Subject: camera gimbal for small multicopters

Hello,

We make small multicopters and sell them through model shops. Our dealers want a two-axis brushless camera gimbal that hangs under the aircraft and keeps the picture level. We expect to sell 2,000 a year.

The camera is a bare GoPro 3, 59 mm wide, 41 high and 21 deep. It weighs 75 g, or 70 to 85 g with other batteries and filters. Its lens rim, Ø23, stands out of the front, 13 mm to one side of the middle. Owners take the camera out after every flight, without tools.

The camera must roll 45° each way, tilt 45° up and 90° down, and turn at up to 200°/s. In normal flight we want the horizon held within 1°, without propeller vibration in the picture.

Without the camera the gimbal may weigh 250 g. With the camera level it must fit in 120 mm across, 140 mm fore and aft and 135 mm below the aircraft's plate. That plate has four M3 clearance holes on a 45 mm square, with screws put in from above. Power is 12 V from the three-cell flight battery through a two-pole RCY plug, at 10 W in normal running.

It flies in dry weather from -10 to 40 °C. It must survive 5 g landings and must never drop off the aircraft. Dealers do the repairs, so a motor or the controller must come off with hand tools.

Our cost, assembled and tuned, should stay under €80. We have machining, sheet cutting, printing and assembly in house, and regular suppliers for castings, mouldings, pressings, springs, textiles, windings, circuit boards, plating and standard hardware.

Regards,
Product manager

The designer's answer:

Positions are in mm from the point where the roll and pitch axes cross: x along the pitch axis, y rearward, z up.

**What the motors and joints must carry**

1. **Balance comes before torque.** A 75 g camera 26 mm off the roll axis pulls with 0.075 × 9.81 × 0.026 = 0.019 N m. A motor that holds this all the time only makes heat, so the moving parts must balance.

2. **The turning load is small.** Arm, cradle and heaviest camera come to about 0.2 kg. At a radius of about 35 mm that is 0.00025 kg m². Reaching 200°/s in 0.05 s takes 70 rad/s², or 0.017 N m.

3. **A 5 g landing sizes the structure.** It makes the 0.2 kg pull with 10 N. I take it all at the pitch axis, which is on the safe side.

**Hanging the camera beside its own counterweight**

4. **One pitch motor, on one side.** The alternative is a yoke with the camera centred on the roll axis. Its 44 g motor would then sit about 44 mm out and need some 44 g of dead weight opposite. That turns a 220 g gimbal into 264 g, over the limit. Instead the camera's middle sits 26 mm to one side of the roll axis and the motor balances it. An idler bearing at the far end would add an arm to balance again, and the bearing loads don't call for it.

5. **Trim for other cameras.** Ten grams more camera shifts the balance by 10 × 26 = 260 g mm. Sliding about 175 g of arm, cradle and camera by 1.5 mm cancels that. The plate on the roll bell therefore has slots that allow 2 mm each way.

6. **The controller stands upright behind the mast.** On top of the gimbal, the 50 mm board with its plugs would add about 15 mm to a height of 120 and use up the limit. Behind the mast it also offsets some of the weight hanging forward on the dampers.

**Holding the horizon without play**

7. **Direct drive on both axes.** A belt would multiply torque that isn't needed and add stretch and friction. Both joints use one 2208 motor, Ø27.5 × 25, wound for 120 rpm/V.
   - Torque constant: 60 / (2π × 120) = 0.08 N m/A.
   - Continuous: 0.35 A gives 0.028 N m, against 0.017 needed.
   - Stalled: 12 V / 14.4 Ω = 0.83 A, or 0.066 N m.
   - At 200°/s (33 rpm) the back-voltage is only 0.28 V.

8. **Two 3 × 7 × 3 bearings per motor, 14.7 mm between centres.** The roll load hangs 53.5 mm ahead of the nearer bearing. At 5 g that bearing takes 10 × 53.5 / 14.7 + 10 = 46 N, against a static rating of about 100 N. The Ø3 shaft sees 0.53 N m, or about 200 MPa, so it is hardened 420 stainless.

9. **The sensor sits under the camera shelf.** There it measures the camera's own tilt. The joints need no encoders.

**A frame cut from one sheet**

10. **Phenolic laminate, 2 mm, routed.** The frame has 18 plates in 14 shapes. Mouldings would need a set of tools, paid for by only 2,000 gimbals a year. Carbon plate is stiffer, but it costs more and conducts close to the board. Glass-epoxy is stronger, but it is denser and wears cutters faster. The €80 aim decides for phenolic, and I accept its lower stiffness.

11. **Tabs, epoxy and nylon standoffs.** Slots are 0.1 mm larger than their tabs, which leaves room for glue. Inside corners have Ø0.9 reliefs so that tabs seat. In arm and cradle the cross plates are 0.08 mm wider than the standoffs are long. Tightening the screws then seats the shoulders while the epoxy sets.

**Keeping propeller vibration out, and the gimbal on**

12. **Four rubber balls on 56 × 78 mm.** They stand wider than the aircraft's 45 mm pattern, which resists swinging. A slack 80 N tie runs through each ball and round both plates, and catches the gimbal if a ball pulls out. Four 10 mm aluminium posts take the aircraft's screws, which may enter 5 mm at most.
   - Posts: at 5 g the gimbal and the heaviest camera pull with 0.305 × 9.81 × 5 = 15 N. The 4 mm of thread in a single post bears over 1,000 N. Nylon posts would creep and let the screws go slack. Thread locker for the aircraft's screws comes in the box.
   - Mast: two screws alone would hold it, so a fifth 80 N tie runs through both cheeks and over the damper plate. If the screws fail, the mast tips about its rear edge, 22.2 mm behind this tie and 75.7 mm behind the pitch axis. The 10 N there then pulls the tie with 10 × 75.7 / 22.2 = 34 N, or 17 N in each leg.

**Holding the camera without tools**

13. **Shelf, ring and hook-and-loop straps.** A ring round the lens is pulled against the camera's face by two 20 mm straps that close behind it. A screwed clamp would need a tool after every flight.

**Wires across moving joints**

14. **Slack loops.** The shafts are solid, so leads go round the motors. Pitch and sensor leads cross the roll joint in a loop 97 mm long. The way between its ties is about 32 mm at 45° of roll and 70 mm with the arm upside down. Across the pitch joint the sensor lead has about 80 mm between ties at most 50 mm apart.

**Making**

- Plates: routed from 2 mm sheet.
- Motor base and bell cap: 6061 aluminium, turned, milled and anodised.
- Flux ring: free-cutting steel, turned and blackened, to carry the magnets' flux.
- Shaft: turned, hardened and ground.
- Straps: cut from tape and sewn. Sensor pad: die-cut foam.
- Boards: FR4, with parts soldered on.
- Bought: wound stators, magnets, bearings, damper balls, standoffs, screws, plugs and ties. Winding is specialist work.

**Assembly and service**

1. Press the shaft into each cap and the flux ring onto it, then glue in the magnets.
2. Press the stator on the base and set the bearings in retaining compound. Push the shaft through while it is wet, so that it lines them up; fit shim and clip.
3. Bond and screw the cradle. Build the pitch cage round its motor, then bond it into the arm.
4. Bolt the roll motor to its plate, add bars and front guard, and glue on the cheeks.
5. Fit the damper stage. Ø7 holes in the top plate let the driver reach the mast screws. Then close the tie through the cheeks.
6. Fit controller, arm and cradle. Plug in the leads, try their slack through both ranges, and tie them.
7. Thread and sew the straps, balance, calibrate and tune.

To change the pitch motor, take off the cradle and the three outer cage screws; disc and motor come out together, once the lead is unplugged and its ties are cut. For the roll motor, take off the arm and controller; the motor then passes forward through the guard's Ø30 hole.

**Check against the brief**

| Target | Verdict |
|---|---|
| 250 g | Met: about 220 g |
| 120 × 140 × 135 mm, level | Met: 107 × 123 × 120 |
| Camera of 70 to 85 g | Met: 1.5 mm of trim needed, 2 available |
| Camera out without tools | Met: straps |
| Roll and tilt ranges | Met: at the tightest place, near 40° of roll, the camera's corner passes about 4 mm from a safety tie |
| 200°/s | Met: 0.017 N m needed, 0.028 continuous |
| Horizon within 1°, no vibration | To be tested, with the firmware tuned |
| 12 V, 10 W running | Met: two motors at 1.8 W and 12 × 0.15 = 1.8 W for the controller make about 5.4 W, and the 0.8 A planned for is 9.6 W; in a double stall the motors draw 1.7 A, or 20 W, briefly |
| Aircraft holes and battery plug | Met: M3 posts on a 45 mm square, open from above; two-pole RCY |
| -10 to 40 °C | Press fits met: the stator keeps at least 0.010 mm of interference at 20 °C and loses 0.003 at -10 °C; the flux ring keeps 0.028 and loses 0.009. Motor heat to be worked out: 1.8 W each, and N42 magnets bear about 80 °C. Controller heat and cold rubber to be tested |
| 5 g landing | Open: the weakest section, below, must be settled, then tested |
| Never drops off | Open, and to be drop-tested before release: ties back up the balls and the mast screws, and the four aluminium posts share 15 N where one bears over 1,000, but only the front guard, through one bolt, backs up the roll neck that carries arm and camera, and nothing backs up the roll motor's shaft and clip. These must be proved by sums, or a slack tie added from mast to arm |
| Repair with hand tools | Met for motors and controller |
| €80 | Not costed: parts prices and assembly time are still to be added up; phenolic sheet, one motor type and a frame without moulds serve it |

Weak spots (the first stays open, the others I accept):

- The roll stator plate's neck, 21 × 2 mm, is the softest place. If it carried a 5 g landing alone it would see 0.70 N m over 12 mm³ at its bolt hole, or 59 MPa, about half the laminate's strength. The hole's edge sees nearly twice that, so alone the neck could crack. The lower bolt ties it to the front guard and takes a share, which I must work out before release; if it is too small, this plate becomes glass-epoxy or thicker.
- Bonded plates are replaced as a whole arm, cradle or mast.
- There are no stops and no brakes. Without power the joints are limp, and without a camera the arm swings over.
- The bearings have shields only, which suits dry weather.

design.py (build123d, millimetres) builds the pieces and their assembly, and ends with product, the parts list, where each made piece names the folder of its shop programs. Its other words: bodies: what moves as one, the first standing still; joins: how the copies of a body hold; joints: a tree, each at 0 in the pose drawn; cables: drawn only; order: each copy with the way it comes from, and how far; show: about six seconds of the product at work; stands: false if it is held, hung or bolted down; mounted: what a wall, door or bench holds; part_of: the larger machine; in_place: wound, tied or threaded where it sits; yearly: how many are made in a year; spec: the ratings, loads, sizes and flows of such a product; drives: what moves each axis; tools: tool points with their payload; tolerances: datums, sizes and fits that matter, by piece. Part 1 of 2:

FILE: design.py
import math

from build123d import *


# x runs along the pitch axis, y rearward along the roll axis. The base is measured from the point where the two cross;
# the arm and the cradle from a point on the pitch axis that puts this crossing at x = ROLL_OFFSET.
AXIS_HEIGHT = 28.9
ROLL_OFFSET = 4  # the roll axis runs through the centre of mass of arm, cradle and camera
ROLL_TRIM = 2
ROLL_POSE, PITCH_POSE = -2, 3
ROLL_RANGE, PITCH_UP, PITCH_DOWN = 45, 45, 90

# Plates
LAMINATE = "phenolic laminate"
PLATE = 2
SLOT_PLAY = 0.1  # room for the epoxy that bonds the tabs of mast, arm and cradle
NIP = 0.08  # a cross plate is this much wider than the standoffs beside it, so that they seat its shoulders while the epoxy sets
TAB_CORNER = 0.4
RELIEF, RELIEF_INSET = 0.9, 0.25  # drilled into square inside corners, so that tabs seat
ROUTED_CORNER = 0.8
M2_CLEAR, M3_CLEAR = 2.2, 3.2
SCREW_PILOT = 3
HEX_FLATS, NUT_HEIGHT, NUT_CROWN, LOCK_NUT_HEIGHT = 5.5, 2.4, 0.3, 4
TAPPED_DEPTH = 9

# 2208 outrunner, measured along its shaft from the mounting face
MOTOR_D, MOTOR_LENGTH = 27.5, 25
STATOR_HOLES = [(9.5, 0), (-9.5, 0), (0, 8), (0, -8)]  # 16 x 19 M3 motor face
BASE_FACE_D, BASE_CONE, BASE_HEIGHT = 24, 3, 7
VENT_D, VENT_RADIUS, VENT_COUNT = 6.6, 9.3, 4
LEAD_ANGLE, LEAD_NOTCH, LEAD_NOTCH_DEPTH = -45, 4.5, 4.2
LEAD_RADIUS, LEAD_BEND, LEAD_RISE, SLEEVE_WALL = 8, 4, 2.5, 0.3  # the leads drop through a vent and turn out through the notch
STATOR_BORE, STATOR_PRESS = 9, 0.035  # the stator is bought with an H7 bore
LAND_TOP, TUBE_NECK_D = 14, 8.9  # the stator grips below the upper bearing seat, so as not to pinch it
COLLAR_D, TUBE_D, TUBE_BORE, TUBE_TOP = 10.5, STATOR_BORE + STATOR_PRESS, 6, 18
BEARING_D, BEARING_BORE, BEARING_WIDTH = 7, 3, 3  # 683ZZ
INNER_RING_D, OUTER_RING_BORE = 4.3, 4.7
SEAT_D = BEARING_D + 0.02  # a slip fit with retaining compound, so that the bearings keep their clearance
JOURNAL_D = BEARING_BORE - 0.005  # the g5 shaft is pushed through the inner rings by hand
LEAD_IN = 0.3
STATOR_D, STATOR_STACK, STATOR_AT, TEETH = 22, 8, 9, 12
YOKE_D, TOOTH_WIDTH, SHOE, SLOT_MOUTH = 11.6, 1.6, 0.7, 1.4
COIL_FROM, COIL_TO, COIL_BUILD, COIL_OVERHANG = 6.3, 9.9, 0.8, 1.5
POLES, AIR_GAP, MAGNET_ARC, MAGNET_LENGTH = 14, 0.3, 20, 10
RING_FROM, RING_TO, RING_BORE, RING_EDGE = 7.5, 19.6, 25.5, 0.2
SPIGOT_AT, SPIGOT_PRESS, CAP_BORE, CAP_CEILING = 18, 0.07, 23.5, 21.3
COMB_D, COMB_HEIGHT, POCKET_ARC = 25.3, 1.2, MAGNET_ARC + 0.4  # teeth on the spigot space the magnets
POCKET = [(MOTOR_D / 2, POCKET_ARC / 2), (STATOR_D / 2, POCKET_ARC / 2), (STATOR_D / 2, -POCKET_ARC / 2), (MOTOR_D / 2, -POCKET_ARC / 2)]  # radius, angle
CAP_RIM, CAP_FACE_D = 22.6, 17
WINDOW_D, WINDOW_RADIUS, WINDOW_FLOOR, WINDOW_COUNT = 8.6, 13, 20.7, 6
BELL_HOLES = [(6 * math.cos(math.radians(a)), 6 * math.sin(math.radians(a))) for a in (45, 135, 225, 315)]  # M2 pairs 12 apart
HUB_D, HUB_PRESS, HUB_TOP = 4, 0.03, 24.8  # an h6 hub in an H7 hole
SHAFT_COLLAR_D, SHAFT_COLLAR_AT = 5.5, 19  # the cap is pressed home against this collar
PILOT_LENGTH, PILOT_HOLE = 1.5, 3.1
SHIM_D, SHIM = 4.5, 0.3  # picked from steps of 0.05 to take up the end play
CLIP_D, CLIP, GROOVE_D, GROOVE = 6, 0.6, 2.3, 0.65  # DIN 6799 2.3
SHAFT_END = -1.7

# Motor cages
DISC_D, EAR_D, CLIP_HOLE, BELL_CLEARANCE = 40, 7, 9, 30
CAGE_GAP = 10
PITCH_CAGE_RADIUS, PITCH_EARS = 19, (60, 180, 300)
ROLL_CAGE_RADIUS, ROLL_SEAT_D = 19, 27.5
PITCH_FACE, ROLL_FACE = 48, 70  # where the stators are bolted
PITCH_BELL, ROLL_BELL = PITCH_FACE - MOTOR_LENGTH, ROLL_FACE - MOTOR_LENGTH
PITCH_CAGE, ROLL_CAGE = PITCH_FACE - CAGE_GAP, ROLL_FACE - CAGE_GAP

# Roll arm
ARM_GAP = 30
ARM_POSTS = [(43, 29), (18, 39), (-20, 43)]
ARM_EAR, ARM_SIDE, ARM_BACK = 4, 40.5, 47
ARM_ROOT_FRONT = 36.5
CAGE_BACK, CAGE_TAB_AT, CAGE_TAB = 44, 35, 12
ROLL_PLATE_WIDTH, ROLL_TAB_AT, ROLL_TAB = 28, 7.5, 7
TIE_AT, TIE_SPAN, TIE_HOLE = 39.8, 7.4, 3
TIE_WIDTH, TIE_BAND, TIE_HEAD = 2.5, 1, 4
SHELF_TIE, BAR_TIE_AT = (11, 7.5), -13

# Camera cradle
CRADLE_GAP = 27
CRADLE_WEB = PITCH_BELL - PLATE / 2
FOOT_END, FOOT_BOTTOM, FOOT_TOP, HEEL = -33.7, -26.5, -16.1, 9.5
UPRIGHT_INNER, UPRIGHT_OUTER, UPRIGHT_TOP = 18.2, 25.8, 26.4
WAIST, WAIST_FROM, WAIST_TO, WAIST_SLOPE = 23.8, -7.3, 10.7, 2
CRADLE_POSTS = [(CRADLE_WEB, 22.6), (16.7, -15.8)]
POST_BOSS = 3.5
WEB_TAB_AT, WEB_TAB, WEB_ARCH = 15.8, 6.2, 5.5
SHELF_TOP, SHELF_FROM, SHELF_TO, SHELF_WIDTH = -19.1, -55.5, 17.8, 22
SHELF_TABS = [(-26.5, 5.5, 1.2), (10.7, 8.5, PLATE)]  # middle, width, length
SHELF_SLOT_AT, SHELF_SLOT_LENGTH, SHELF_SLOT = -6, 30, 5.5
SHELF_THROAT = 9
STRAP_AT, STRAP_WIDTH, STRAP, STRAP_SLOT, NOTCH_FLOOR = -8.8, 20, 1, 21, -21.2
RING_WIDTH, RING_END_WIDTH, RING_HEIGHT, RING_SHOULDER, LENS_D = 31, 28, 36.6, 11.8, 23.6
RING_SLOT_AT, RING_SLOT = 14.3, 2
RING_Y, RING_Z, RING_LEAN = -17, 6, 14
STITCHES, THREAD = 8, 0.4
# The straps' middle lines, as y, z and bend radius, from the sewn tail round the lens ring to the overlap behind the camera
LOOP_STRAP = [(-0.5, 22.95, 0), (-6, 22.95, 3), (-9.7, 19, 2.5), (-16.9, 20.5, 2.2), (-15.7, 26.2, 2.3), (-7, 24, 8),
              (0, 24, 20), (16, 27, 20), (31, 24, 9), (34.8, 7.9, 15), (24.5, -9.3, 0)]
HOOK_STRAP = [(-1.5, -22.05, 0), (-9.45, -22.05, 2), (-12.5, -19.9, 2), (-14.6, -9.3, 3), (-23.8, -7.1, 2.5), (-24, -13.1, 3),
              (-9.8, -23.1, 3), (9.5, -23.1, 4), (19, -16.5, 8), (31.6, 4.5, 0)]
SEAMS = [(-4, 24.5, 0), (-10.7, -20.56, -35.2)]  # y, z, slope
SENSOR_AT, SENSOR_SIZE, SENSOR_CORNER, SENSOR_BOARD, SENSOR_PAD = -31.5, (17, 18), 1, 1, 1

# Mast
NECK, NECK_HOLE_AT, NECK_HOLE = 21, 27.7, 3
MAST_TABS = [(28.4, 7.4), (41.2, 5.2)]  # middle, height
CHEEK_FRONT, CHEEK_THROAT, CHEEK_BACK = 55, 64.5, 75.7
CHEEK_BOTTOM, CHEEK_KNEE, CHEEK_NECK = 21, 33.6, 42.5
CHEEK_FLARE, CHEEK_NOSE, CHEEK_CHIN, MAST_TOP = 50, 40, 57, 65  # the nose keeps 5 of sheet under its T-slot
CHEEK_TABS, CHEEK_TAB = (47, 69), 8
T_SLOT_AT, T_SLOT_DEPTH, T_NUT_DEPTH, T_POCKET = 60, 8.6, 3.3, 3.3
CHEEK_TIE_AT, CHEEK_TIE_SPAN = (53.5, 60), 29  # a tie through both cheeks and over the damper plate holds the mast if its screws fail

# Damper stage
DAMPER_MIDDLE, DAMPER_SPAN, DAMPER_EAR, DAMPER_HOLE = 29, (56, 78), 8.5, 8.5
DAMPER_WAIST, DAMPER_WINDOW = 27, (30, 34)
DAMPER_HEIGHT, DAMPER_D, DAMPER_LIP_D, DAMPER_LIP, DAMPER_BORE, DAMPER_WALL = 13, 16, 12.5, 2, 5, 2
SAFETY_WIDTH, SAFETY_SLACK = 10, 3  # a slack tie through each ball and round both plates catches the gimbal if the ball pulls out
AIRCRAFT_HOLES, MOUNT_POST = 45, 10  # 45 x 45 M3 flight-stack pattern; the aircraft's screws go 5 at most into the posts, from above
KEY_HOLE = 7  # for the mast screws and their driver
TOP_PLATE_AT = MAST_TOP + PLATE + DAMPER_HEIGHT

# Controller
BOARD_SIZE, BOARD, BOARD_CORNER, BOARD_HOLES = 50, 1.6, 2, 45
WASHER_D, WASHER = 8, 1
BOARD_RISE = BOARD_HOLES / 2 - ROLL_CAGE_RADIUS
BAR_LENGTH, BAR_WIDTH, BAR_CORNER = 54.6, 8.4, 2.5
BAR_GAP, BOARD_GAP = 12, 8  # the spacers between mast and bars
BAR_AT = ROLL_FACE + PLATE + BAR_GAP
BOARD_AT = BAR_AT + PLATE + BOARD_GAP
BAR_LEVELS = (BOARD_RISE + BOARD_HOLES / 2, BOARD_RISE - BOARD_HOLES / 2)
SOCKETS = {"power": (-21.5, 14.5), "roll": (-21.5, 6), "pitch": (-21.5, -13), "sensor": (-15, -11)}
PH_PITCH, PH_ENDS, PH_WIDTH, PH_HEIGHT, PH_WALL, PH_FLOOR, PH_MATED = 2, 3.9, 4.5, 6, 0.5, 1.2, 8  # JST PH
PLUG_GRIP = 0.04
SH_PITCH, SH_WIDTH, SH_DEPTH, SH_HEIGHT, SH_WALL, SH_MATED = 1, 6, 4.25, 2.9, 0.4, 6.25  # JST SH, 4 ways
SH_AT = SENSOR_SIZE[0] / 2 - SH_DEPTH - 0.8
RCY_SIZE, RCY_PITCH, RCY_AT = (6, 13, 3.8), 2.5, 70  # JST RCY battery plug
MOTOR_WIRE, SENSOR_WIRE, POWER_WIRE = 1.3, 0.8, 1.4


def polar(radius, angle):
    return radius * math.cos(math.radians(angle)), radius * math.sin(math.radians(angle))


def profile(corners):
    """A face through corners (x, y, radius)."""
    with BuildSketch() as face:
        with BuildLine():
            FilletPolyline([c[:2] for c in corners], radius=[c[2] for c in corners], close=True)
        make_face()
    return face.sketch


def square_corners(sketch):
    """The sharp inside corners of a sketch, each moved to where its relief is drilled."""
    face, found = sketch.face(), []
    lines = face.edges().filter_by(GeomType.LINE)
    for vertex in face.vertices():
        at = Vector(vertex)
        ways = [(e @ 0.5 - at).normalized() for e in lines if min((e @ 0 - at).length, (e @ 1 - at).length) < 1e-5]
        if len(ways) == 2 and abs(ways[0].dot(ways[1])) < 1e-3 and not face.is_inside(at + (ways[0] + ways[1]) * 0.05):
            found.append(at + (ways[0] + ways[1]) * RELIEF_INSET)
    return found


def cage_ring():
    """A motor disc with eared holes for the cage standoffs."""
    ears = [polar(PITCH_CAGE_RADIUS, a) for a in PITCH_EARS]
    with BuildSketch() as ring:
        Circle(DISC_D / 2)
        with Locations(ears):
            Circle(EAR_D / 2)
        fillet([v for v in ring.vertices() if abs(Vector(v).length - DISC_D / 2) < 1e-4
                and any(abs((Vector(v) - Vector(e)).length - EAR_D / 2) < 1e-4 for e in ears)], 2)
        with Locations(ears):
            Circle(M3_CLEAR / 2, mode=Mode.SUBTRACT)
    return ring.sketch


def mast_web(diameter, tabs):
    """A round head about the roll axis, with an ear below for a standoff and a neck that is tabbed into both cheeks."""
    top = tabs[-1][0] + tabs[-1][1] / 2
    with BuildSketch() as web:
        Circle(diameter / 2)
        Rectangle(NECK, top, align=(Align.CENTER, Align.MIN))
        SlotCenterToCenter(2 * ROLL_CAGE_RADIUS, BAR_WIDTH, rotation=90)
        fillet([v for v in web.vertices() if abs(Vector(v).length - diameter / 2) < 1e-4 and abs(v.Y) > 1], 3)
        for middle, height in tabs:
            with Locations((0, middle)):
                RectangleRounded(NECK + 2 * PLATE, height, TAB_CORNER)
        with Locations((0, -ROLL_CAGE_RADIUS)):
            Circle(M3_CLEAR / 2, mode=Mode.SUBTRACT)
    return web.sketch


def damper_outline():
    """Four ears for the damper balls, joined by a waisted plate."""
    x, y = DAMPER_SPAN[0] / 2 + DAMPER_EAR, DAMPER_SPAN[1] / 2 + DAMPER_EAR
    ear, waist = y - 2 * DAMPER_EAR + 2, y - 3 * DAMPER_EAR
    side = [(x, -y, DAMPER_EAR), (x, -ear, DAMPER_EAR), (DAMPER_WAIST, -waist, 10), (DAMPER_WAIST, waist, 10), (x, ear, DAMPER_EAR), (x, y, DAMPER_EAR)]
    shape = profile(side + [(-a, -b, r) for a, b, r in side])
    with BuildSketch() as plate:
        add(shape)
        with GridLocations(*DAMPER_SPAN, 2, 2):
            Circle(DAMPER_HOLE / 2, mode=Mode.SUBTRACT)
    return plate.sketch


# ---------------------------------------------------------------- cradle

def make_cradle_frame():
    notch_from, notch_to = STRAP_AT - STRAP_SLOT / 2, STRAP_AT + STRAP_SLOT / 2
    boss_x, boss_top = CRADLE_POSTS[1][0] - POST_BOSS, CRADLE_POSTS[1][1] + POST_BOSS
    outline = profile([
        (FOOT_END, FOOT_BOTTOM, 0.5), (UPRIGHT_OUTER, FOOT_BOTTOM, HEEL), (UPRIGHT_OUTER, WAIST_FROM - WAIST_SLOPE, 2), (WAIST, WAIST_FROM, 2),
        (WAIST, WAIST_TO, 2), (UPRIGHT_OUTER, WAIST_TO + WAIST_SLOPE, 2), (UPRIGHT_OUTER, UPRIGHT_TOP, 2), (UPRIGHT_INNER, UPRIGHT_TOP, 2),
        (UPRIGHT_INNER, boss_top, ROUTED_CORNER), (boss_x + 1, boss_top, 3), (boss_x - 0.5, FOOT_TOP, ROUTED_CORNER),
        (notch_to, FOOT_TOP, 0.3), (notch_to, NOTCH_FLOOR, ROUTED_CORNER), (notch_from, NOTCH_FLOOR, ROUTED_CORNER), (notch_from, FOOT_TOP, 0.3),
        (FOOT_END, FOOT_TOP, 0.5)])
    with BuildPart() as frame:
        with BuildSketch() as sketch:
            add(outline)
            with Locations((CRADLE_WEB, WEB_TAB_AT), (CRADLE_WEB, -WEB_TAB_AT)):
                Rectangle(PLATE + SLOT_PLAY, WEB_TAB + SLOT_PLAY, mode=Mode.SUBTRACT)
            for middle, width, _ in SHELF_TABS:
                with Locations((middle, SHELF_TOP - PLATE / 2)):
                    Rectangle(width + SLOT_PLAY, PLATE + SLOT_PLAY, mode=Mode.SUBTRACT)
        extrude(amount=PLATE)
        with Locations(square_corners(sketch.sketch)):
            Hole(RELIEF / 2)
        with Locations(CRADLE_POSTS):
            Hole(M3_CLEAR / 2)
    return frame.part


def make_camera_shelf():
    half, notch_from, notch_to = (CRADLE_GAP + NIP) / 2, STRAP_AT - STRAP_SLOT / 2, STRAP_AT + STRAP_SLOT / 2
    front, back = ([(SHELF_FROM, SHELF_WIDTH / 2, 2.5), (FOOT_END + 1, SHELF_WIDTH / 2, 1), (FOOT_END + 1, half, 0.5), (notch_from, half, 0.5),
                    (notch_from, throat, 1), (notch_to, throat, 1), (notch_to, half, 0.5), (SHELF_TO, half, 0.5)] for throat in (SHELF_THROAT, SHELF_WIDTH / 2))
    outline = profile([(x, -y, r) for x, y, r in front] + back[::-1])
    with BuildPart() as shelf:
        with BuildSketch() as sketch:
            add(outline)
            for middle, width, length in SHELF_TABS:
                with Locations((middle, 0)):
                    RectangleRounded(width, CRADLE_GAP + 2 * length, TAB_CORNER)
            with Locations((SHELF_SLOT_AT, 0)):
                SlotOverall(SHELF_SLOT_LENGTH, SHELF_SLOT, mode=Mode.SUBTRACT)
        extrude(amount=PLATE)
        with Locations(square_corners(sketch.sketch)):
            Hole(RELIEF / 2)
        with Locations(SHELF_TIE), GridLocations(0, TIE_SPAN, 1, 2):
            Hole(TIE_HOLE / 2)
    return shelf.part


def make_pitch_rotor_plate():
    half, top = (CRADLE_GAP + NIP) / 2, WEB_TAB_AT + WEB_TAB / 2
    arch_radius = (half ** 2 + WEB_ARCH ** 2) / (2 * WEB_ARCH)
    with BuildPart() as web:
        with BuildSketch() as sketch:
            Rectangle(2 * half, 2 * top)
            with Locations((0, WEB_TAB_AT), (0, -WEB_TAB_AT)):
                RectangleRounded(CRADLE_GAP + 2 * PLATE, WEB_TAB, TAB_CORNER)
            with Locations((0, -top + WEB_ARCH - arch_radius)):
                Circle(arch_radius, mode=Mode.SUBTRACT)
        extrude(amount=PLATE)
        with Locations(square_corners(sketch.sketch)):
            Hole(RELIEF / 2)
        Hole(PILOT_HOLE / 2)
        with Locations(BELL_HOLES):
            Hole(M2_CLEAR / 2)
    return web.part


def make_lens_ring():
    wide, end, top = RING_WIDTH / 2, RING_END_WIDTH / 2, RING_HEIGHT / 2
    side = [(end, -top, 0.8), (end, -RING_SHOULDER - 0.5, 0.8), (wide, -RING_SHOULDER + 0.5, 0.8),
            (wide, RING_SHOULDER - 0.5, 0.8), (end, RING_SHOULDER + 0.5, 0.8), (end, top, 0.8)]
    outline = profile(side + [(-x, -y, r) for x, y, r in side])
    with BuildPart() as ring:
        with BuildSketch():
            add(outline)
            Circle(LENS_D / 2, mode=Mode.SUBTRACT)
            with Locations((0, RING_SLOT_AT), (0, -RING_SLOT_AT)):
                RectangleRounded(STRAP_SLOT, RING_SLOT, ROUTED_CORNER, mode=Mode.SUBTRACT)
        extrude(amount=PLATE)
    return ring.part


def strap(corners):
    """A length of hook-and-loop tape that follows a middle line."""
    with BuildPart() as tape:
        with BuildLine(Plane.YZ) as middle:
            FilletPolyline([c[:2] for c in corners], radius=[c[2] for c in corners[1:-1]])
        start, second = (Vector(0, y, z) for y, z, _ in corners[:2])
        with BuildSketch(Plane(start, x_dir=(1, 0, 0), z_dir=second - start)):
            Rectangle(STRAP_WIDTH, STRAP)
        sweep(path=middle.wire())
    return tape.part


def make_loop_strap():
    return strap(LOOP_STRAP)


def make_hook_strap():
    return strap(HOOK_STRAP)


def make_seam():
    step = (STRAP_WIDTH - 2) / STITCHES
    with BuildPart() as seam:
        with BuildSketch():
            for k in range(STITCHES):
                with Locations(((k - (STITCHES - 1) / 2) * step, 0)):
                    SlotCenterToCenter(step / math.cos(math.radians(15)), THREAD, rotation=15 * (-1) ** k)
        extrude(amount=THREAD / 2)
    return seam.part


def make_sensor_pad():
    with BuildPart() as pad:
        with BuildSketch():
            RectangleRounded(*SENSOR_SIZE, SENSOR_CORNER)
        extrude(amount=SENSOR_PAD)
    return pad.part


def make_sensor_board():
    with BuildPart() as board:
        with BuildSketch():
            RectangleRounded(*SENSOR_SIZE, SENSOR_CORNER)
        extrude(amount=SENSOR_BOARD)
    return board.part


# ---------------------------------------------------------------- roll arm

def make_pitch_disc():
    ring = cage_ring()
    with BuildPart() as disc:
        extrude(ring, amount=PLATE)
        Hole(CLIP_HOLE / 2)
        with Locations(STATOR_HOLES):
            Hole(M3_CLEAR / 2)
    return disc.part


def make_pitch_cage_plate():
    ring = cage_ring()
    tail_from = polar(PITCH_CAGE_RADIUS, PITCH_EARS[0])[0] + M3_CLEAR
    with BuildPart() as cage:
        with BuildSketch() as sketch:
            add(ring)
            with Locations((tail_from, 0)):
                Rectangle(CAGE_BACK - tail_from, ARM_GAP + NIP, align=(Align.MIN, Align.CENTER))
            fillet([v for v in sketch.vertices() if abs(abs(v.Y) - (ARM_GAP + NIP) / 2) < 1e-4 and tail_from < v.X < DISC_D / 2], ROUTED_CORNER)
            with Locations((CAGE_TAB_AT, 0)):
                RectangleRounded(CAGE_TAB, ARM_GAP + 2 * PLATE, TAB_CORNER)
            Circle(BELL_CLEARANCE / 2, mode=Mode.SUBTRACT)
        extrude(amount=PLATE)
        with Locations(square_corners(sketch.sketch)):
            Hole(RELIEF / 2)
    return cage.part


def make_arm_plate():
    (ear_x, ear_y), (post_x, post_y), (end_x, end_y) = ARM_POSTS
    front, cage_x = post_y - ARM_EAR, PITCH_CAGE - PLATE / 2
    outline = profile([
        (ear_x + ARM_EAR, ear_y - ARM_EAR, 3.9), (ear_x + ARM_EAR, ear_y + ARM_EAR, 3.9), (ARM_SIDE, ear_y + ARM_EAR, 1.5), (ARM_SIDE, ARM_BACK, ARM_EAR),
        (end_x - ARM_EAR, ARM_BACK, 3.9), (end_x - ARM_EAR, end_y - ARM_EAR, 3.9), (end_x + 2 * ARM_EAR, end_y - ARM_EAR, 10),
        (end_x + 4 * ARM_EAR, ARM_ROOT_FRONT, 10), (post_x - 2 * ARM_EAR, ARM_ROOT_FRONT, 10),
        (post_x + ARM_EAR, front - 2, 10), (cage_x - ARM_EAR, ear_y - ARM_EAR, 4)])
    with BuildPart() as arm:
        with BuildSketch() as sketch:
            add(outline)
            with Locations((cage_x, CAGE_TAB_AT)):
                Rectangle(PLATE + SLOT_PLAY, CAGE_TAB + SLOT_PLAY, mode=Mode.SUBTRACT)
            with Locations((ROLL_OFFSET, ROLL_BELL - PLATE / 2)), GridLocations(2 * ROLL_TAB_AT, 0, 2, 1):
                Rectangle(ROLL_TAB + SLOT_PLAY, PLATE + SLOT_PLAY, mode=Mode.SUBTRACT)
        extrude(amount=PLATE)
        with Locations(square_corners(sketch.sketch)):
            Hole(RELIEF / 2)
        with Locations(ARM_POSTS):
            Hole(M3_CLEAR / 2)
        with Locations((ROLL_OFFSET, TIE_AT)), GridLocations(TIE_SPAN, 0, 2, 1):
            Hole(TIE_HOLE / 2)
    return arm.part


def make_roll_rotor_plate():
    with BuildPart() as web:
        with BuildSketch() as sketch:
            RectangleRounded(ROLL_PLATE_WIDTH, ARM_GAP + NIP, 0.5)
            with Locations((ROLL_TAB_AT, 0), (-ROLL_TAB_AT, 0)):
                RectangleRounded(ROLL_TAB, ARM_GAP + 2 * PLATE, TAB_CORNER)
            SlotCenterToCenter(2 * ROLL_TRIM, PILOT_HOLE, mode=Mode.SUBTRACT)
            with Locations(BELL_HOLES):
                SlotCenterToCenter(2 * ROLL_TRIM, M2_CLEAR, mode=Mode.SUBTRACT)
        extrude(amount=PLATE)
        with Locations(square_corners(sketch.sketch)):
            Hole(RELIEF / 2)
    return web.part


# ---------------------------------------------------------------- mast and damper stage

def make_roll_cage_plate():
    web = mast_web(DISC_D, MAST_TABS[:1])
    with BuildPart() as cage:
        extrude(web, amount=PLATE)
        with Locations(square_corners(web)):
            Hole(RELIEF / 2)
        Hole(BELL_CLEARANCE / 2)
        with Locations((0, NECK_HOLE_AT)):
            Hole(NECK_HOLE / 2)
    return cage.part


def make_roll_stator_plate():
    web = mast_web(ROLL_SEAT_D, MAST_TABS)
    with BuildPart() as stator:
        extrude(web, amount=PLATE)
        with Locations(square_corners(web)):
            Hole(RELIEF / 2)
        Hole(CLIP_HOLE / 2)
        with Locations(STATOR_HOLES + [(0, BAR_LEVELS[0])]):
            Hole(M3_CLEAR / 2)
    return stator.part


def make_mast_cheek():
    outline = profile([
        (CHEEK_FRONT, CHEEK_BOTTOM, 2.5), (CHEEK_BACK, CHEEK_BOTTOM, 2.5), (CHEEK_BACK, MAST_TOP, 0.5), (CHEEK_NOSE, MAST_TOP, 0.5),
        (CHEEK_NOSE, CHEEK_CHIN, 2.5), (CHEEK_THROAT, CHEEK_FLARE, 3), (CHEEK_THROAT, CHEEK_NECK, 5), (CHEEK_FRONT, CHEEK_KNEE, 5)])
    slots = [(ROLL_CAGE - PLATE / 2, *MAST_TABS[0])] + [(ROLL_FACE + PLATE / 2, *tab) for tab in MAST_TABS]
    with BuildPart() as cheek:
        with BuildSketch() as sketch:
            add(outline)
            with Locations([(y, MAST_TOP) for y in CHEEK_TABS]):
                RectangleRounded(CHEEK_TAB, 2 * PLATE, TAB_CORNER)
            for y, middle, height in slots:
                with Locations((y, middle)):
                    Rectangle(PLATE + SLOT_PLAY, height + SLOT_PLAY, mode=Mode.SUBTRACT)
            with Locations((T_SLOT_AT, MAST_TOP)):  # T-slot for the screw and nut that hang the mast
                SlotOverall(2 * T_SLOT_DEPTH, M3_CLEAR, rotation=90, mode=Mode.SUBTRACT)
            with Locations((T_SLOT_AT, MAST_TOP - T_NUT_DEPTH)):
                Rectangle(HEX_FLATS + SLOT_PLAY, T_POCKET, align=(Align.CENTER, Align.MAX), mode=Mode.SUBTRACT)
            with Locations((T_SLOT_AT, MAST_TOP - T_NUT_DEPTH - ROUTED_CORNER)):  # relieved sideways, so that the nut keeps its whole ledge
                SlotCenterToCenter(HEX_FLATS + SLOT_PLAY, 2 * ROUTED_CORNER, mode=Mode.SUBTRACT)
        extrude(amount=PLATE)
        with Locations(square_corners(sketch.sketch)):
            Hole(RELIEF / 2)
        with Locations(CHEEK_TIE_AT):
            Hole(TIE_HOLE / 2)
    return cheek.part


def make_board_bar():
    with BuildPart() as bar:
        with BuildSketch():
            RectangleRounded(BAR_LENGTH, BAR_WIDTH, BAR_CORNER)
        extrude(amount=PLATE)
        with GridLocations(BOARD_HOLES / 2, 0, 3, 1):
            Hole(M3_CLEAR / 2)
    return bar.part


def make_damper_plate():
    outline, cheeks = damper_outline(), (NECK + PLATE) / 2
    with BuildPart() as plate:
        with BuildSketch() as sketch:
            add(outline)
            with Locations((0, -DAMPER_WINDOW[1] / 2)):
                RectangleRounded(*DAMPER_WINDOW, 6, mode=Mode.SUBTRACT)
            with Locations([(side * cheeks, y - DAMPER_MIDDLE) for side in (1, -1) for y in CHEEK_TABS]):
                Rectangle(PLATE + SLOT_PLAY, CHEEK_TAB + SLOT_PLAY, mode=Mode.SUBTRACT)
        extrude(amount=PLATE)
        with Locations(square_corners(sketch.sketch)):
            Hole(RELIEF / 2)
        with Locations((0, CHEEK_TIE_AT[0] - DAMPER_MIDDLE)), GridLocations(CHEEK_TIE_SPAN, 0, 2, 1):
            Hole(TIE_HOLE / 2)
        with Locations([(side * cheeks, T_SLOT_AT - DAMPER_MIDDLE) for side in (1, -1)]):
            Hole(M3_CLEAR / 2)
    return plate.part


def make_top_plate():
    outline = damper_outline()
    with BuildPart() as plate:
        with BuildSketch():
            add(outline)
            RectangleRounded(*DAMPER_WINDOW, 6, mode=Mode.SUBTRACT)
        extrude(amount=PLATE)
        with Locations([(side * (NECK + PLATE) / 2, T_SLOT_AT - DAMPER_MIDDLE) for side in (1, -1)]):
            Hole(KEY_HOLE / 2)
        with GridLocations(AIRCRAFT_HOLES, AIRCRAFT_HOLES, 2, 2):
            Hole(M3_CLEAR / 2)
    return plate.part


def make_damper():
    neck, lip, bore, belly = DAMPER_HOLE / 2, DAMPER_LIP_D / 2, DAMPER_BORE / 2, DAMPER_D / 2
    inner, outer = DAMPER_HEIGHT / 2, DAMPER_HEIGHT / 2 + PLATE
    with BuildPart() as ball:
        with BuildSketch(Plane.XZ):
            with BuildLine():
                Polyline((bore, inner - DAMPER_WALL), (bore, outer + DAMPER_LIP), (lip - 1, outer + DAMPER_LIP), (lip, outer + DAMPER_LIP / 2),
                         (lip, outer), (neck, outer), (neck, inner), (lip - 0.5, inner))
                mirror(about=Plane.XZ)
                ThreePointArc((lip - 0.5, inner), (belly, 0), (lip - 0.5, -inner))
                ThreePointArc((bore, inner - DAMPER_WALL), (belly - DAMPER_WALL, 0), (bore, DAMPER_WALL - inner))
            make_face()
        revolve(axis=Axis.Z)
    return ball.part


def make_controller():
    with BuildPart() as board:
        with BuildSketch():
            RectangleRounded(BOARD_SIZE, BOARD_SIZE, BOARD_CORNER)
        extrude(amount=BOARD)
        with GridLocations(BOARD_HOLES, BOARD_HOLES, 2, 2):
            Hole(M3_CLEAR / 2)
    return board.part


# ---------------------------------------------------------------- motor

def make_motor_base():
    seat, c = SEAT_D / 2, LEAD_IN
    with BuildPart() as base:
        with BuildSketch(Plane.XZ):
            Polygon((seat + c, 0), (BASE_FACE_D / 2, 0), (MOTOR_D / 2, BASE_CONE), (MOTOR_D / 2, BASE_HEIGHT), (COLLAR_D / 2, BASE_HEIGHT),
                    (COLLAR_D / 2, STATOR_AT), (TUBE_D / 2, STATOR_AT), (TUBE_D / 2, LAND_TOP - c), (TUBE_NECK_D / 2, LAND_TOP),
                    (TUBE_NECK_D / 2, TUBE_TOP - c), (TUBE_NECK_D / 2 - c, TUBE_TOP),
                    (seat + c, TUBE_TOP), (seat, TUBE_TOP - c), (seat, TUBE_TOP - BEARING_WIDTH), (TUBE_BORE / 2, TUBE_TOP - BEARING_WIDTH),
                    (TUBE_BORE / 2, SHIM + BEARING_WIDTH), (seat, SHIM + BEARING_WIDTH), (seat, c), align=None)
        revolve(axis=Axis.Z)
        with BuildSketch():
            with PolarLocations(VENT_RADIUS, VENT_COUNT, LEAD_ANGLE):
                Circle(VENT_D / 2)
            with Locations(STATOR_HOLES):
                Circle(SCREW_PILOT / 2)
        extrude(amount=BASE_HEIGHT, mode=Mode.SUBTRACT)
        with Locations(Rot(0, 0, LEAD_ANGLE) * Pos(VENT_RADIUS, 0)):
            Box(VENT_D, LEAD_NOTCH, LEAD_NOTCH_DEPTH, align=(Align.MIN, Align.CENTER, Align.MIN), mode=Mode.SUBTRACT)
    return base.part


def make_bell_cap():
    spigot, hub, comb, c = (RING_BORE + SPIGOT_PRESS) / 2, (HUB_D - HUB_PRESS) / 2, SPIGOT_AT - COMB_HEIGHT, LEAD_IN
    with BuildPart() as cap:
        with BuildSketch(Plane.XZ):
            Polygon((hub, CAP_CEILING + c), (hub + c, CAP_CEILING), (CAP_BORE / 2, CAP_CEILING), (CAP_BORE / 2, comb), (COMB_D / 2, comb),
                    (COMB_D / 2, SPIGOT_AT), (spigot, SPIGOT_AT + c), (spigot, RING_TO), (MOTOR_D / 2, RING_TO), (MOTOR_D / 2, CAP_RIM),
                    (CAP_FACE_D / 2, MOTOR_LENGTH), (hub, MOTOR_LENGTH), align=None)
        revolve(axis=Axis.Z)
        with BuildSketch(Plane.XY.offset(comb)):
            with PolarLocations(0, POLES):
                Polygon(*[polar(*corner) for corner in POCKET], align=None)
        extrude(amount=COMB_HEIGHT, mode=Mode.SUBTRACT)
        with BuildSketch(Plane.XY.offset(WINDOW_FLOOR)):
            with PolarLocations(WINDOW_RADIUS, WINDOW_COUNT):
                Circle(WINDOW_D / 2)
        extrude(amount=MOTOR_LENGTH - WINDOW_FLOOR, mode=Mode.SUBTRACT)
        with Locations(BELL_HOLES):
            Hole(2 / 2)
    return cap.part


def make_flux_ring():
    with BuildPart() as ring:
        with BuildSketch(Plane.XY.offset(RING_FROM)):
            Circle(MOTOR_D / 2)
            Circle(RING_BORE / 2, mode=Mode.SUBTRACT)
        extrude(amount=RING_TO - RING_FROM)
        chamfer(ring.edges().filter_by(GeomType.CIRCLE), RING_EDGE)
    return ring.part


def make_motor_shaft():
    journal, hub, collar, top, c = JOURNAL_D / 2, HUB_D / 2, SHAFT_COLLAR_D / 2, MOTOR_LENGTH + PILOT_LENGTH, LEAD_IN
    with BuildPart() as shaft:
        with BuildSketch(Plane.XZ):
            Polygon((0, SHAFT_END), (journal - c, SHAFT_END), (journal, SHAFT_END + c), (journal, -CLIP), (GROOVE_D / 2, -CLIP),
                    (GROOVE_D / 2, GROOVE - CLIP), (journal, GROOVE - CLIP), (journal, TUBE_TOP), (hub, TUBE_TOP), (hub, SHAFT_COLLAR_AT),
                    (collar, SHAFT_COLLAR_AT), (collar, CAP_CEILING), (hub, CAP_CEILING), (hub, HUB_TOP - c), (hub - c, HUB_TOP),
                    (journal, HUB_TOP), (journal, top - c), (journal - c, top), (0, top), align=None)
        revolve(axis=Axis.Z)
    return shaft.part


def make_stator_stack():
    with BuildPart() as stack:
        with BuildSketch():
            Circle(STATOR_D / 2)
            Circle(STATOR_D / 2 - SHOE, mode=Mode.SUBTRACT)
            with PolarLocations(STATOR_D / 2, TEETH):
                Rectangle(4 * SHOE, SLOT_MOUTH, mode=Mode.SUBTRACT)
            with PolarLocations(0, TEETH, 180 / TEETH):
                Rectangle(STATOR_D / 2 - SHOE / 2, TOOTH_WIDTH, align=(Align.MIN, Align.CENTER))
            Circle(YOKE_D / 2)
            Circle(STATOR_BORE / 2, mode=Mode.SUBTRACT)
        extrude(amount=STATOR_STACK)
    return stack.part


def make_winding():  # twelve coils, and the ring of their crossovers and star point
    with BuildPart() as winding:
        for k in range(TEETH):
            with BuildSketch(Plane.YZ.rotated((0, 0, (k + 0.5) * 360 / TEETH)).offset(COIL_FROM)):
                with Locations((0, STATOR_STACK / 2)):
                    RectangleRounded(TOOTH_WIDTH + 2 * COIL_BUILD, STATOR_STACK + 2 * COIL_OVERHANG, 1.5)
                    Rectangle(TOOTH_WIDTH, STATOR_STACK, mode=Mode.SUBTRACT)
            extrude(amount=COIL_TO - COIL_FROM)
        with BuildSketch(Plane.XY.offset(-COIL_BUILD)):
            Circle(COIL_FROM + COIL_BUILD)
            Circle(YOKE_D / 2, mode=Mode.SUBTRACT)
        extrude(amount=COIL_BUILD / 2)
    return winding.part


def make_magnet():  # north and south face the stator in turn
    bore, back = STATOR_D / 2 + AIR_GAP, RING_BORE / 2 - 0.03
    with BuildPart() as magnet:
        with BuildSketch(Plane.XZ):
            with Locations((bore, 0)):
                Rectangle(back - bore, MAGNET_LENGTH, align=Align.MIN)
        revolve(axis=Axis.Z, revolution_arc=MAGNET_ARC)
    return magnet.part


def make_lead_sleeve():  # heat-shrink over the three leads, glued into the notch of the base to relieve the winding
    with BuildPart() as sleeve:
        with BuildLine(Plane.XZ) as way:
            FilletPolyline((LEAD_RADIUS, BASE_HEIGHT), (LEAD_RADIUS, LEAD_RISE), (MOTOR_D / 2, LEAD_RISE), radius=LEAD_BEND)
        with BuildSketch(Plane.XY.offset(BASE_HEIGHT)):
            with Locations((LEAD_RADIUS, 0)):
                RectangleRounded(MOTOR_WIRE + 2 * SLEEVE_WALL, LEAD_NOTCH, SLEEVE_WALL)
                SlotCenterToCenter(2 * MOTOR_WIRE, MOTOR_WIRE, rotation=90, mode=Mode.SUBTRACT)
        sweep(path=way.wire())
    return sleeve.part


def bush(outside, bore, length):
    with BuildPart() as ring:
        with BuildSketch():
            Circle(outside / 2)
            Circle(bore / 2, mode=Mode.SUBTRACT)
        extrude(amount=length)
    return ring.part


def make_outer_ring():
    return bush(BEARING_D, OUTER_RING_BORE, BEARING_WIDTH)


def make_inner_ring():
    return bush(INNER_RING_D, BEARING_BORE, BEARING_WIDTH)


def make_shim():
    return bush(SHIM_D, BEARING_BORE + 0.1, SHIM)


def make_clip():
    with BuildPart() as clip:
        with BuildSketch():
            Circle(CLIP_D / 2)
            Circle(GROOVE_D / 2, mode=Mode.SUBTRACT)
            Polygon((0, -0.97), (0.8, -0.97), (CLIP_D / 2, -1.5), (CLIP_D / 2, 1.5), (0.8, 0.97), (0, 0.97), align=None, mode=Mode.SUBTRACT)
            with Locations(polar(1.3, 120), polar(1.3, 240)):
                Circle(0.7, mode=Mode.SUBTRACT)
        extrude(amount=CLIP)
    return clip.part


# ---------------------------------------------------------------- hardware

def button_screw(length):
    """ISO 7380 M3."""
    with BuildPart() as screw:
        with BuildSketch(Plane.XZ):
            with BuildLine():
                Polyline((1.3, 1.65), (0, 1.65), (0, -length), (1.15, -length), (1.5, 0.35 - length), (1.5, 0), (2.85, 0), (2.85, 0.3))
                RadiusArc((2.85, 0.3), (1.3, 1.65), -3)
            make_face()
        revolve(axis=Axis.Z)
        with BuildSketch(Plane.XY.offset(1.65)):
            RegularPolygon(1, 6, major_radius=False)
        extrude(amount=-1.1, mode=Mode.SUBTRACT)
    return screw.part


def pan_screw(d, length, head_d, head):
    """ISO 7045."""
    with BuildPart() as screw:
        Cylinder(head_d / 2, head, align=(Align.CENTER, Align.CENTER, Align.MIN))
        fillet(screw.edges().sort_by(Axis.Z)[-1], head / 2)
        Cylinder(d / 2, length, align=(Align.CENTER, Align.CENTER, Align.MAX))
        chamfer(screw.edges().sort_by(Axis.Z)[0], d / 8)
        with BuildSketch(Plane.XY.offset(head)):
            Rectangle(head_d / 2, d / 5)
            Rectangle(d / 5, head_d / 2)
        extrude(amount=-head / 2, mode=Mode.SUBTRACT)
    return screw.part


def make_short_screw():
    return button_screw(6)


def make_long_screw():
    return button_screw(8)


def make_mast_screw():
    return button_screw(10)


def make_bell_screw():
    return pan_screw(2, 5, 4, 1.6)


def make_board_screw():
    return pan_screw(3, 16, 5.6, 2.4)


def make_board_washer():
    return bush(WASHER_D, M3_CLEAR, WASHER)


def make_upper_bar_bolt():
    return button_screw(25)


def make_lower_bar_bolt():
    return button_screw(35)


def hexagon(length, bore, spans):
    with BuildPart() as post:
        with BuildSketch():
            RegularPolygon(HEX_FLATS / 2, 6, major_radius=False)
        extrude(amount=length)
        for start, end in spans:
            with Locations((0, 0, (start + end) / 2)):
                Cylinder(bore / 2, abs(end - start), mode=Mode.SUBTRACT)
    return post.part


def tapped_lengths(length):
    return [(0, length)] if length < 2 * TAPPED_DEPTH else [(0, TAPPED_DEPTH), (length, length - TAPPED_DEPTH)]


def standoff(length):
    """Tapped M3 at both ends."""
    return hexagon(length, SCREW_PILOT, tapped_lengths(length))


def spacer(length):
    """An M3 bolt passes through."""
    return hexagon(length, M3_CLEAR, [(0, length)])


def make_cage_standoff():
    return standoff(CAGE_GAP)


def make_cradle_standoff():
    return standoff(CRADLE_GAP)


def make_arm_standoff():
    return standoff(ARM_GAP)


def make_mast_spacer():
    return spacer(CAGE_GAP)


def make_bar_spacer():
    return spacer(BAR_GAP)


def make_mount_post():
    return standoff(MOUNT_POST)


def make_board_spacer():
    return spacer(BOARD_GAP)


def make_nut():
    crown, rim = HEX_FLATS / 2 - NUT_CROWN, HEX_FLATS / 2 + 2 * NUT_CROWN
    drop = (rim - crown) * math.tan(math.radians(30))
    with BuildPart() as nut:
        add(standoff(NUT_HEIGHT))
        with BuildSketch(Plane.XZ):
            Polygon((0, 0), (crown, 0), (rim, drop), (rim, NUT_HEIGHT - drop), (crown, NUT_HEIGHT), (0, NUT_HEIGHT), align=None)
        revolve(axis=Axis.Z, mode=Mode.INTERSECT)
    return nut.part


def make_lock_nut():  # ISO 10511
    with BuildPart() as nut:
        with BuildSketch():
            RegularPolygon(HEX_FLATS / 2, 6, major_radius=False)
        extrude(amount=NUT_HEIGHT)
        Cylinder(2.6, LOCK_NUT_HEIGHT, align=(Align.CENTER, Align.CENTER, Align.MIN))
        fillet(nut.edges().sort_by(Axis.Z)[-1], 0.4)
        Hole(SCREW_PILOT / 2)
    return nut.part


def make_mast_nut():  # square, so that its T-slot keeps it from turning
    with BuildPart() as nut:
        Box(HEX_FLATS, HEX_FLATS, NUT_HEIGHT, align=(Align.CENTER, Align.CENTER, Align.MIN))
        Hole(SCREW_PILOT / 2)
    return nut.part


def cable_tie(height, width=TIE_SPAN - TIE_BAND):
    """A closed tie in the XZ plane that hangs from z = 0."""
    with BuildPart() as tie:
        with BuildSketch(Plane.XZ):
            with Locations((0, -height / 2)):
                RectangleRounded(width + 2 * TIE_BAND, height + 2 * TIE_BAND, 1 + TIE_BAND)
                RectangleRounded(width, height, 1, mode=Mode.SUBTRACT)
        extrude(amount=TIE_WIDTH / 2, both=True)
        with Locations((0, 0, -height)):
            Box(TIE_HEAD, TIE_HEAD, TIE_HEAD * 0.75, align=(Align.CENTER, Align.CENTER, Align.MAX))
    return tie.part


def make_arm_tie():
    return cable_tie(PLATE + MOTOR_WIRE + SENSOR_WIRE)


def make_shelf_tie():
    return cable_tie(PLATE + SENSOR_WIRE)


def make_bar_tie():
    return cable_tie(PLATE + POWER_WIRE + 0.3, BAR_WIDTH + 0.6)


def make_mast_tie():
    return cable_tie((HEX_FLATS + BAR_WIDTH) / 2 + MOTOR_WIRE + SENSOR_WIRE)


def make_safety_tie():
    return cable_tie(DAMPER_HEIGHT + 2 * (PLATE + DAMPER_LIP) + SAFETY_SLACK, SAFETY_WIDTH)


def make_cheek_tie():
    return cable_tie(MAST_TOP + PLATE - CHEEK_TIE_AT[1] - TIE_BAND / 2, CHEEK_TIE_SPAN - TIE_BAND)


def ph_socket(ways):
    """JST PH top-entry header, its row along y, with the key slot in one long wall."""
    length = (ways - 1) * PH_PITCH + PH_ENDS
    with BuildPart() as socket:
        Box(PH_WIDTH, length, PH_HEIGHT, align=(Align.CENTER, Align.CENTER, Align.MIN))
        with BuildSketch(Plane.XY.offset(PH_FLOOR)):
            Rectangle(PH_WIDTH - 2 * PH_WALL, length - 2 * PH_WALL)
            Rectangle(PH_WIDTH, PH_PITCH, align=(Align.MAX, Align.CENTER))
        extrude(amount=PH_HEIGHT, mode=Mode.SUBTRACT)
    return socket.part


def ph_plug(ways):
    length = (ways - 1) * PH_PITCH + PH_ENDS
    with BuildPart() as plug:
        with BuildSketch(Plane.XY.offset(PH_FLOOR)):
            Rectangle(PH_WIDTH - 2 * PH_WALL, length - 2 * PH_WALL + PLUG_GRIP)
            Rectangle(PH_WIDTH / 2, PH_PITCH - 0.2, align=(Align.MAX, Align.CENTER))
        extrude(amount=PH_MATED - PH_FLOOR)
        with BuildSketch(Plane.XY.offset(PH_MATED)):
            Rectangle(PH_WIDTH, length)
        extrude(amount=-1)
        with Locations((0, 0, PH_MATED)), GridLocations(0, PH_PITCH, 1, ways):
            Hole(0.8, 2)
    return plug.part


def make_power_socket():
    return ph_socket(2)


def make_motor_socket():
    return ph_socket(3)


def make_sensor_socket():
    return ph_socket(4)


def make_power_plug():
    return ph_plug(2)


def make_motor_plug():
    return ph_plug(3)


def make_sensor_plug():
    return ph_plug(4)


def make_imu_socket():
    """JST SH side-entry header, its mouth toward +x."""
    with BuildPart() as socket:
        Box(SH_DEPTH, SH_WIDTH, SH_HEIGHT, align=(Align.MIN, Align.CENTER, Align.MIN))
        with Locations((1, 0, SH_HEIGHT / 2)):
            Box(SH_DEPTH, SH_WIDTH - 2 * SH_WALL, SH_HEIGHT - 2 * SH_WALL, align=(Align.MIN, Align.CENTER, Align.CENTER), mode=Mode.SUBTRACT)
    return socket.part


def make_imu_plug():
    with BuildPart() as plug:
        with Locations((1, 0, SH_HEIGHT / 2)):
            Box(SH_MATED - 1, SH_WIDTH - 2 * SH_WALL + PLUG_GRIP, SH_HEIGHT - 2 * SH_WALL, align=(Align.MIN, Align.CENTER, Align.CENTER))
        with BuildSketch(Plane.YZ.offset(SH_MATED)):
            with Locations((0, SH_HEIGHT / 2)):
                Rectangle(SH_WIDTH + 1, SH_HEIGHT - SH_WALL)
        extrude(amount=-1)
    return plug.part


def make_battery_plug():
    width, length, height = RCY_SIZE
    with BuildPart() as plug:
        Box(width, length, height, align=(Align.CENTER, Align.MAX, Align.MIN))
        chamfer(plug.edges().filter_by(Axis.Y).group_by(Axis.Z)[-1], 0.7)
        with BuildSketch(Plane.XZ.offset(length)):
            with Locations((0, height / 2)), GridLocations(RCY_PITCH, 0, 2, 1):
                Rectangle(1.2, 1.2)
        extrude(amount=-6, mode=Mode.SUBTRACT)
    return plug.part


# ---------------------------------------------------------------- places

BASE = Pos(0, 0, AXIS_HEIGHT)
ARM = BASE * Rot(0, ROLL_POSE, 0) * Pos(-ROLL_OFFSET, 0, 0)
CRADLE = ARM * Rot(PITCH_POSE, 0, 0)
LINKS = {"base": BASE, "arm": ARM, "cradle": CRADLE}
RIGHT, LEFT, BACK, FRONT, UP, DOWN = (1, 0, 0), (-1, 0, 0), (0, 1, 0), (0, -1, 0), (0, 0, 1), (0, 0, -1)


def facing(way, x=0, y=0, z=0, turn=0):
    """A place at x, y, z whose own z points that way; its own y points up where it can."""
    across = {RIGHT: BACK, LEFT: FRONT, FRONT: RIGHT, BACK: LEFT, UP: RIGHT, DOWN: RIGHT}[way]
    return Location(Plane((x, y, z), x_dir=across, z_dir=way)) * Rot(0, 0, turn)


# The roll motor comes first in each pair
STATORS = [BASE * facing(FRONT, y=ROLL_FACE), ARM * facing(LEFT, x=PITCH_FACE)]
ROTORS = [ARM * facing(FRONT, ROLL_OFFSET, ROLL_FACE), CRADLE * facing(LEFT, x=PITCH_FACE)]
BEARINGS = [Pos(0, 0, SHIM), Pos(0, 0, TUBE_TOP - BEARING_WIDTH)]
PITCH_POSTS = [polar(PITCH_CAGE_RADIUS, a) for a in PITCH_EARS]
CHEEKS = [(NECK + PLATE) / 2, -(NECK + PLATE) / 2]
BOARD_POSTS = [(side * BOARD_HOLES / 2, z) for z in BAR_LEVELS for side in (1, -1)]
DAMPERS = [(a * DAMPER_SPAN[0] / 2, DAMPER_MIDDLE + b * DAMPER_SPAN[1] / 2) for a in (1, -1) for b in (1, -1)]

MOUNTS = [(a * AIRCRAFT_HOLES / 2, DAMPER_MIDDLE + b * AIRCRAFT_HOLES / 2) for a in (1, -1) for b in (1, -1)]
CONTROLLER = BASE * facing(FRONT, y=BOARD_AT + BOARD, z=BOARD_RISE)
ON_BOARD = {name: CONTROLLER * Pos(*at, BOARD) for name, at in SOCKETS.items()}
SENSOR = CRADLE * facing(DOWN, SENSOR_AT, 0, SHELF_TOP - PLATE - SENSOR_PAD)
ON_SENSOR = SENSOR * Pos(SH_AT, 0, SENSOR_BOARD)
MAST_TIE_AT = ROLL_FACE - CAGE_GAP / 2
BATTERY_PLUG = (0, RCY_AT, MAST_TOP + PLATE)

if __name__ == "__main__":
    short_screw, long_screw, cage_standoff, nut = make_short_screw(), make_long_screw(), make_cage_standoff(), make_nut()
    base, cap, flux_ring, shaft, magnet = make_motor_base(), make_bell_cap(), make_flux_ring(), make_motor_shaft(), make_magnet()
    stack, winding, outer_ring, inner_ring, shim, clip = make_stator_stack(), make_winding(), make_outer_ring(), make_inner_ring(), make_shim(), make_clip()
    cheek, bar, arm_plate, frame, damper, seam = make_mast_cheek(), make_board_bar(), make_arm_plate(), make_cradle_frame(), make_damper(), make_seam()
    arm_standoff, cradle_standoff, board_spacer = make_arm_standoff(), make_cradle_standoff(), make_board_spacer()
    mast_nut, lock_nut, bar_spacer, sleeve = make_mast_nut(), make_lock_nut(), make_bar_spacer(), make_lead_sleeve()
    mount_post, safety_tie, board_washer = make_mount_post(), make_safety_tie(), make_board_washer()
    mast_screw, bell_screw, board_screw, motor_socket, motor_plug = make_mast_screw(), make_bell_screw(), make_board_screw(), make_motor_socket(), make_motor_plug()
    assembly = Compound(children=[
        BASE * Pos(0, DAMPER_MIDDLE, TOP_PLATE_AT) * make_top_plate(),  # Top plate-1
        *[BASE * Pos(x, y, TOP_PLATE_AT + PLATE) * mount_post for x, y in MOUNTS],  # Mount post
        *[BASE * facing(DOWN, x, y, TOP_PLATE_AT) * short_screw for x, y in MOUNTS],  # Post screw
        *[BASE * Pos(x, y, TOP_PLATE_AT - DAMPER_HEIGHT / 2) * damper for x, y in DAMPERS],  # Damper ball
        *[BASE * Pos(x + math.copysign(SAFETY_WIDTH + TIE_BAND, x) / 2, y, TOP_PLATE_AT + PLATE + DAMPER_LIP) * safety_tie for x, y in DAMPERS],  # Safety tie
        BASE * Pos(0, DAMPER_MIDDLE, MAST_TOP) * make_damper_plate(),  # Damper plate-1
        *[BASE * facing(RIGHT, x - PLATE / 2) * cheek for x in CHEEKS],  # Mast cheek
        *[BASE * Pos(x, T_SLOT_AT, MAST_TOP + PLATE) * mast_screw for x in CHEEKS],  # Mast screw
        *[BASE * Pos(x, T_SLOT_AT, MAST_TOP - T_NUT_DEPTH - NUT_HEIGHT) * mast_nut for x in CHEEKS],  # Mast nut
        BASE * Pos(0, CHEEK_TIE_AT[0], MAST_TOP + PLATE) * make_cheek_tie(),  # Cheek tie-1
        BASE * facing(FRONT, y=ROLL_FACE + PLATE) * make_roll_stator_plate(),  # Roll stator plate-1
        BASE * facing(FRONT, y=ROLL_CAGE) * make_roll_cage_plate(),  # Roll cage plate-1
        *[ARM * facing(LEFT, PITCH_FACE, y, z, 30) * cage_standoff for y, z in PITCH_POSTS],  # Cage standoff
        *[BASE * facing(BACK, 0, ROLL_FACE + PLATE, z) * bar_spacer for z in BAR_LEVELS],  # Bar spacer
        BASE * facing(FRONT, 0, ROLL_FACE, BAR_LEVELS[1]) * make_mast_spacer(),  # Mast spacer-1
        BASE * facing(BACK, 0, BAR_AT + PLATE, BAR_LEVELS[0]) * make_upper_bar_bolt(),  # Upper bar bolt-1
        BASE * facing(BACK, 0, BAR_AT + PLATE, BAR_LEVELS[1]) * make_lower_bar_bolt(),  # Lower bar bolt-1
        *[BASE * facing(FRONT, 0, y, z) * lock_nut for y, z in zip((ROLL_FACE, ROLL_CAGE - PLATE), BAR_LEVELS)],  # Lock nut
        *[BASE * facing(FRONT, 0, BAR_AT + PLATE, z) * bar for z in BAR_LEVELS],  # Board bar
        *[BASE * facing(BACK, x, BAR_AT + PLATE, z) * board_spacer for x, z in BOARD_POSTS],  # Board spacer
        *[BASE * facing(FRONT, x, BAR_AT, z, 10) * nut for x, z in BOARD_POSTS],  # Board nut
        *[BASE * facing(BACK, x, BOARD_AT + BOARD, z) * board_washer for x, z in BOARD_POSTS],  # Board washer
        *[BASE * facing(BACK, x, BOARD_AT + BOARD + WASHER, z) * board_screw for x, z in BOARD_POSTS],  # Board screw
        CONTROLLER * make_controller(),  # Controller-1
        ON_BOARD["power"] * make_power_socket(),  # Power socket-1
        ON_BOARD["power"] * make_power_plug(),  # Power plug-1
        *[ON_BOARD[name] * motor_socket for name in ("roll", "pitch")],  # Motor socket
        *[ON_BOARD[name] * motor_plug for name in ("roll", "pitch")],  # Motor plug
        ON_BOARD["sensor"] * make_sensor_socket(),  # Sensor socket-1
        ON_BOARD["sensor"] * make_sensor_plug(),  # Sensor plug-1
        BASE * Pos(BATTERY_PLUG) * make_battery_plug(),  # Battery plug-1
        BASE * Pos(0, MAST_TIE_AT, HEX_FLATS / 2 - ROLL_CAGE_RADIUS) * make_mast_tie(),  # Mast tie-1
        BASE * facing(BACK, BAR_TIE_AT, BAR_AT + PLATE + 0.3, BAR_LEVELS[0], 90) * make_bar_tie(),  # Bar tie-1
        *[at * base for at in STATORS],  # Motor base
        *[at * Pos(0, 0, STATOR_AT) * stack for at in STATORS],  # Stator stack
        *[at * Pos(0, 0, STATOR_AT) * winding for at in STATORS],  # Stator winding
        *[at * Rot(0, 0, LEAD_ANGLE) * sleeve for at in STATORS],  # Lead sleeve
        *[at * seat * outer_ring for at in STATORS for seat in BEARINGS],  # Bearing outer ring
        *[at * seat * inner_ring for at in ROTORS for seat in BEARINGS],  # Bearing inner ring
        *[at * shaft for at in ROTORS],  # Motor shaft
        *[at * cap for at in ROTORS],  # Bell cap
        *[at * flux_ring for at in ROTORS],  # Flux ring
        *[at * Location((0, 0, SPIGOT_AT - MAGNET_LENGTH), k * 360 / POLES - MAGNET_ARC / 2) * magnet for at in ROTORS for k in range(POLES)],  # Magnet
        *[at * shim for at in ROTORS],  # Shim
        *[at * Location((0, 0, -CLIP), 225) * clip for at in ROTORS],  # Shaft clip
        *[at * facing(DOWN, x, y, -PLATE) * short_screw for at in STATORS for x, y in STATOR_HOLES],  # Stator screw
        *[at * Pos(x, y, MOTOR_LENGTH + PLATE) * bell_screw for at in ROTORS for x, y in BELL_HOLES],  # Bell screw
        ARM * facing(FRONT, ROLL_OFFSET, ROLL_BELL) * make_roll_rotor_plate(),  # Roll rotor plate-1
        *[ARM * Pos(0, 0, z) * arm_plate for z in (-ARM_GAP / 2 - PLATE, ARM_GAP / 2)],  # Arm plate
        *[ARM * Location((x, y, -ARM_GAP / 2), 30) * arm_standoff for x, y in ARM_POSTS],  # Arm standoff
        *[ARM * facing(way, x, y, way[2] * (ARM_GAP / 2 + PLATE)) * long_screw for way in (DOWN, UP) for x, y in ARM_POSTS],  # Arm screw
        ARM * Pos(ROLL_OFFSET, TIE_AT, -ARM_GAP / 2) * make_arm_tie(),  # Arm tie-1
        ARM * facing(RIGHT, PITCH_CAGE - PLATE) * make_pitch_cage_plate(),  # Pitch cage plate-1
        ARM * facing(RIGHT, PITCH_FACE) * make_pitch_disc(),  # Pitch disc-1
        *[ARM * facing(way, x, y, z) * short_screw for way, x in ((LEFT, PITCH_CAGE - PLATE), (RIGHT, PITCH_FACE + PLATE)) for y, z in PITCH_POSTS],  # Pitch cage screw
        CRADLE * facing(RIGHT, PITCH_BELL - PLATE) * make_pitch_rotor_plate(),  # Pitch rotor plate-1
        *[CRADLE * facing(FRONT, y=y) * frame for y in (CRADLE_GAP / 2 + PLATE, -CRADLE_GAP / 2)],  # Cradle frame
        CRADLE * Pos(0, 0, SHELF_TOP - PLATE) * make_camera_shelf(),  # Camera shelf-1
        CRADLE * facing(DOWN, *SHELF_TIE, SHELF_TOP - PLATE - SENSOR_WIRE, 90) * make_shelf_tie(),  # Shelf tie-1
        *[CRADLE * facing(FRONT, x, CRADLE_GAP / 2, z) * cradle_standoff for x, z in CRADLE_POSTS],  # Cradle standoff
        *[CRADLE * facing(way, x, way[1] * (CRADLE_GAP / 2 + PLATE), z) * long_screw for way in (BACK, FRONT) for x, z in CRADLE_POSTS],  # Cradle screw
        CRADLE * Pos(STRAP_AT, RING_Y, RING_Z) * Rot(90 - RING_LEAN, 0, 0) * Pos(0, 0, -PLATE) * make_lens_ring(),  # Lens ring-1
        CRADLE * Pos(STRAP_AT, 0, 0) * make_loop_strap(),  # Loop strap-1
        CRADLE * Pos(STRAP_AT, 0, 0) * make_hook_strap(),  # Hook strap-1
        *[CRADLE * Location((STRAP_AT, y, z), (slope, 0, 0)) * seam for y, z, slope in SEAMS],  # Seam
        SENSOR * Pos(0, 0, -SENSOR_PAD) * make_sensor_pad(),  # Sensor pad-1
        SENSOR * make_sensor_board(),  # Sensor board-1
        ON_SENSOR * make_imu_socket(),  # IMU socket-1
        ON_SENSOR * make_imu_plug(),  # IMU plug-1
    ])
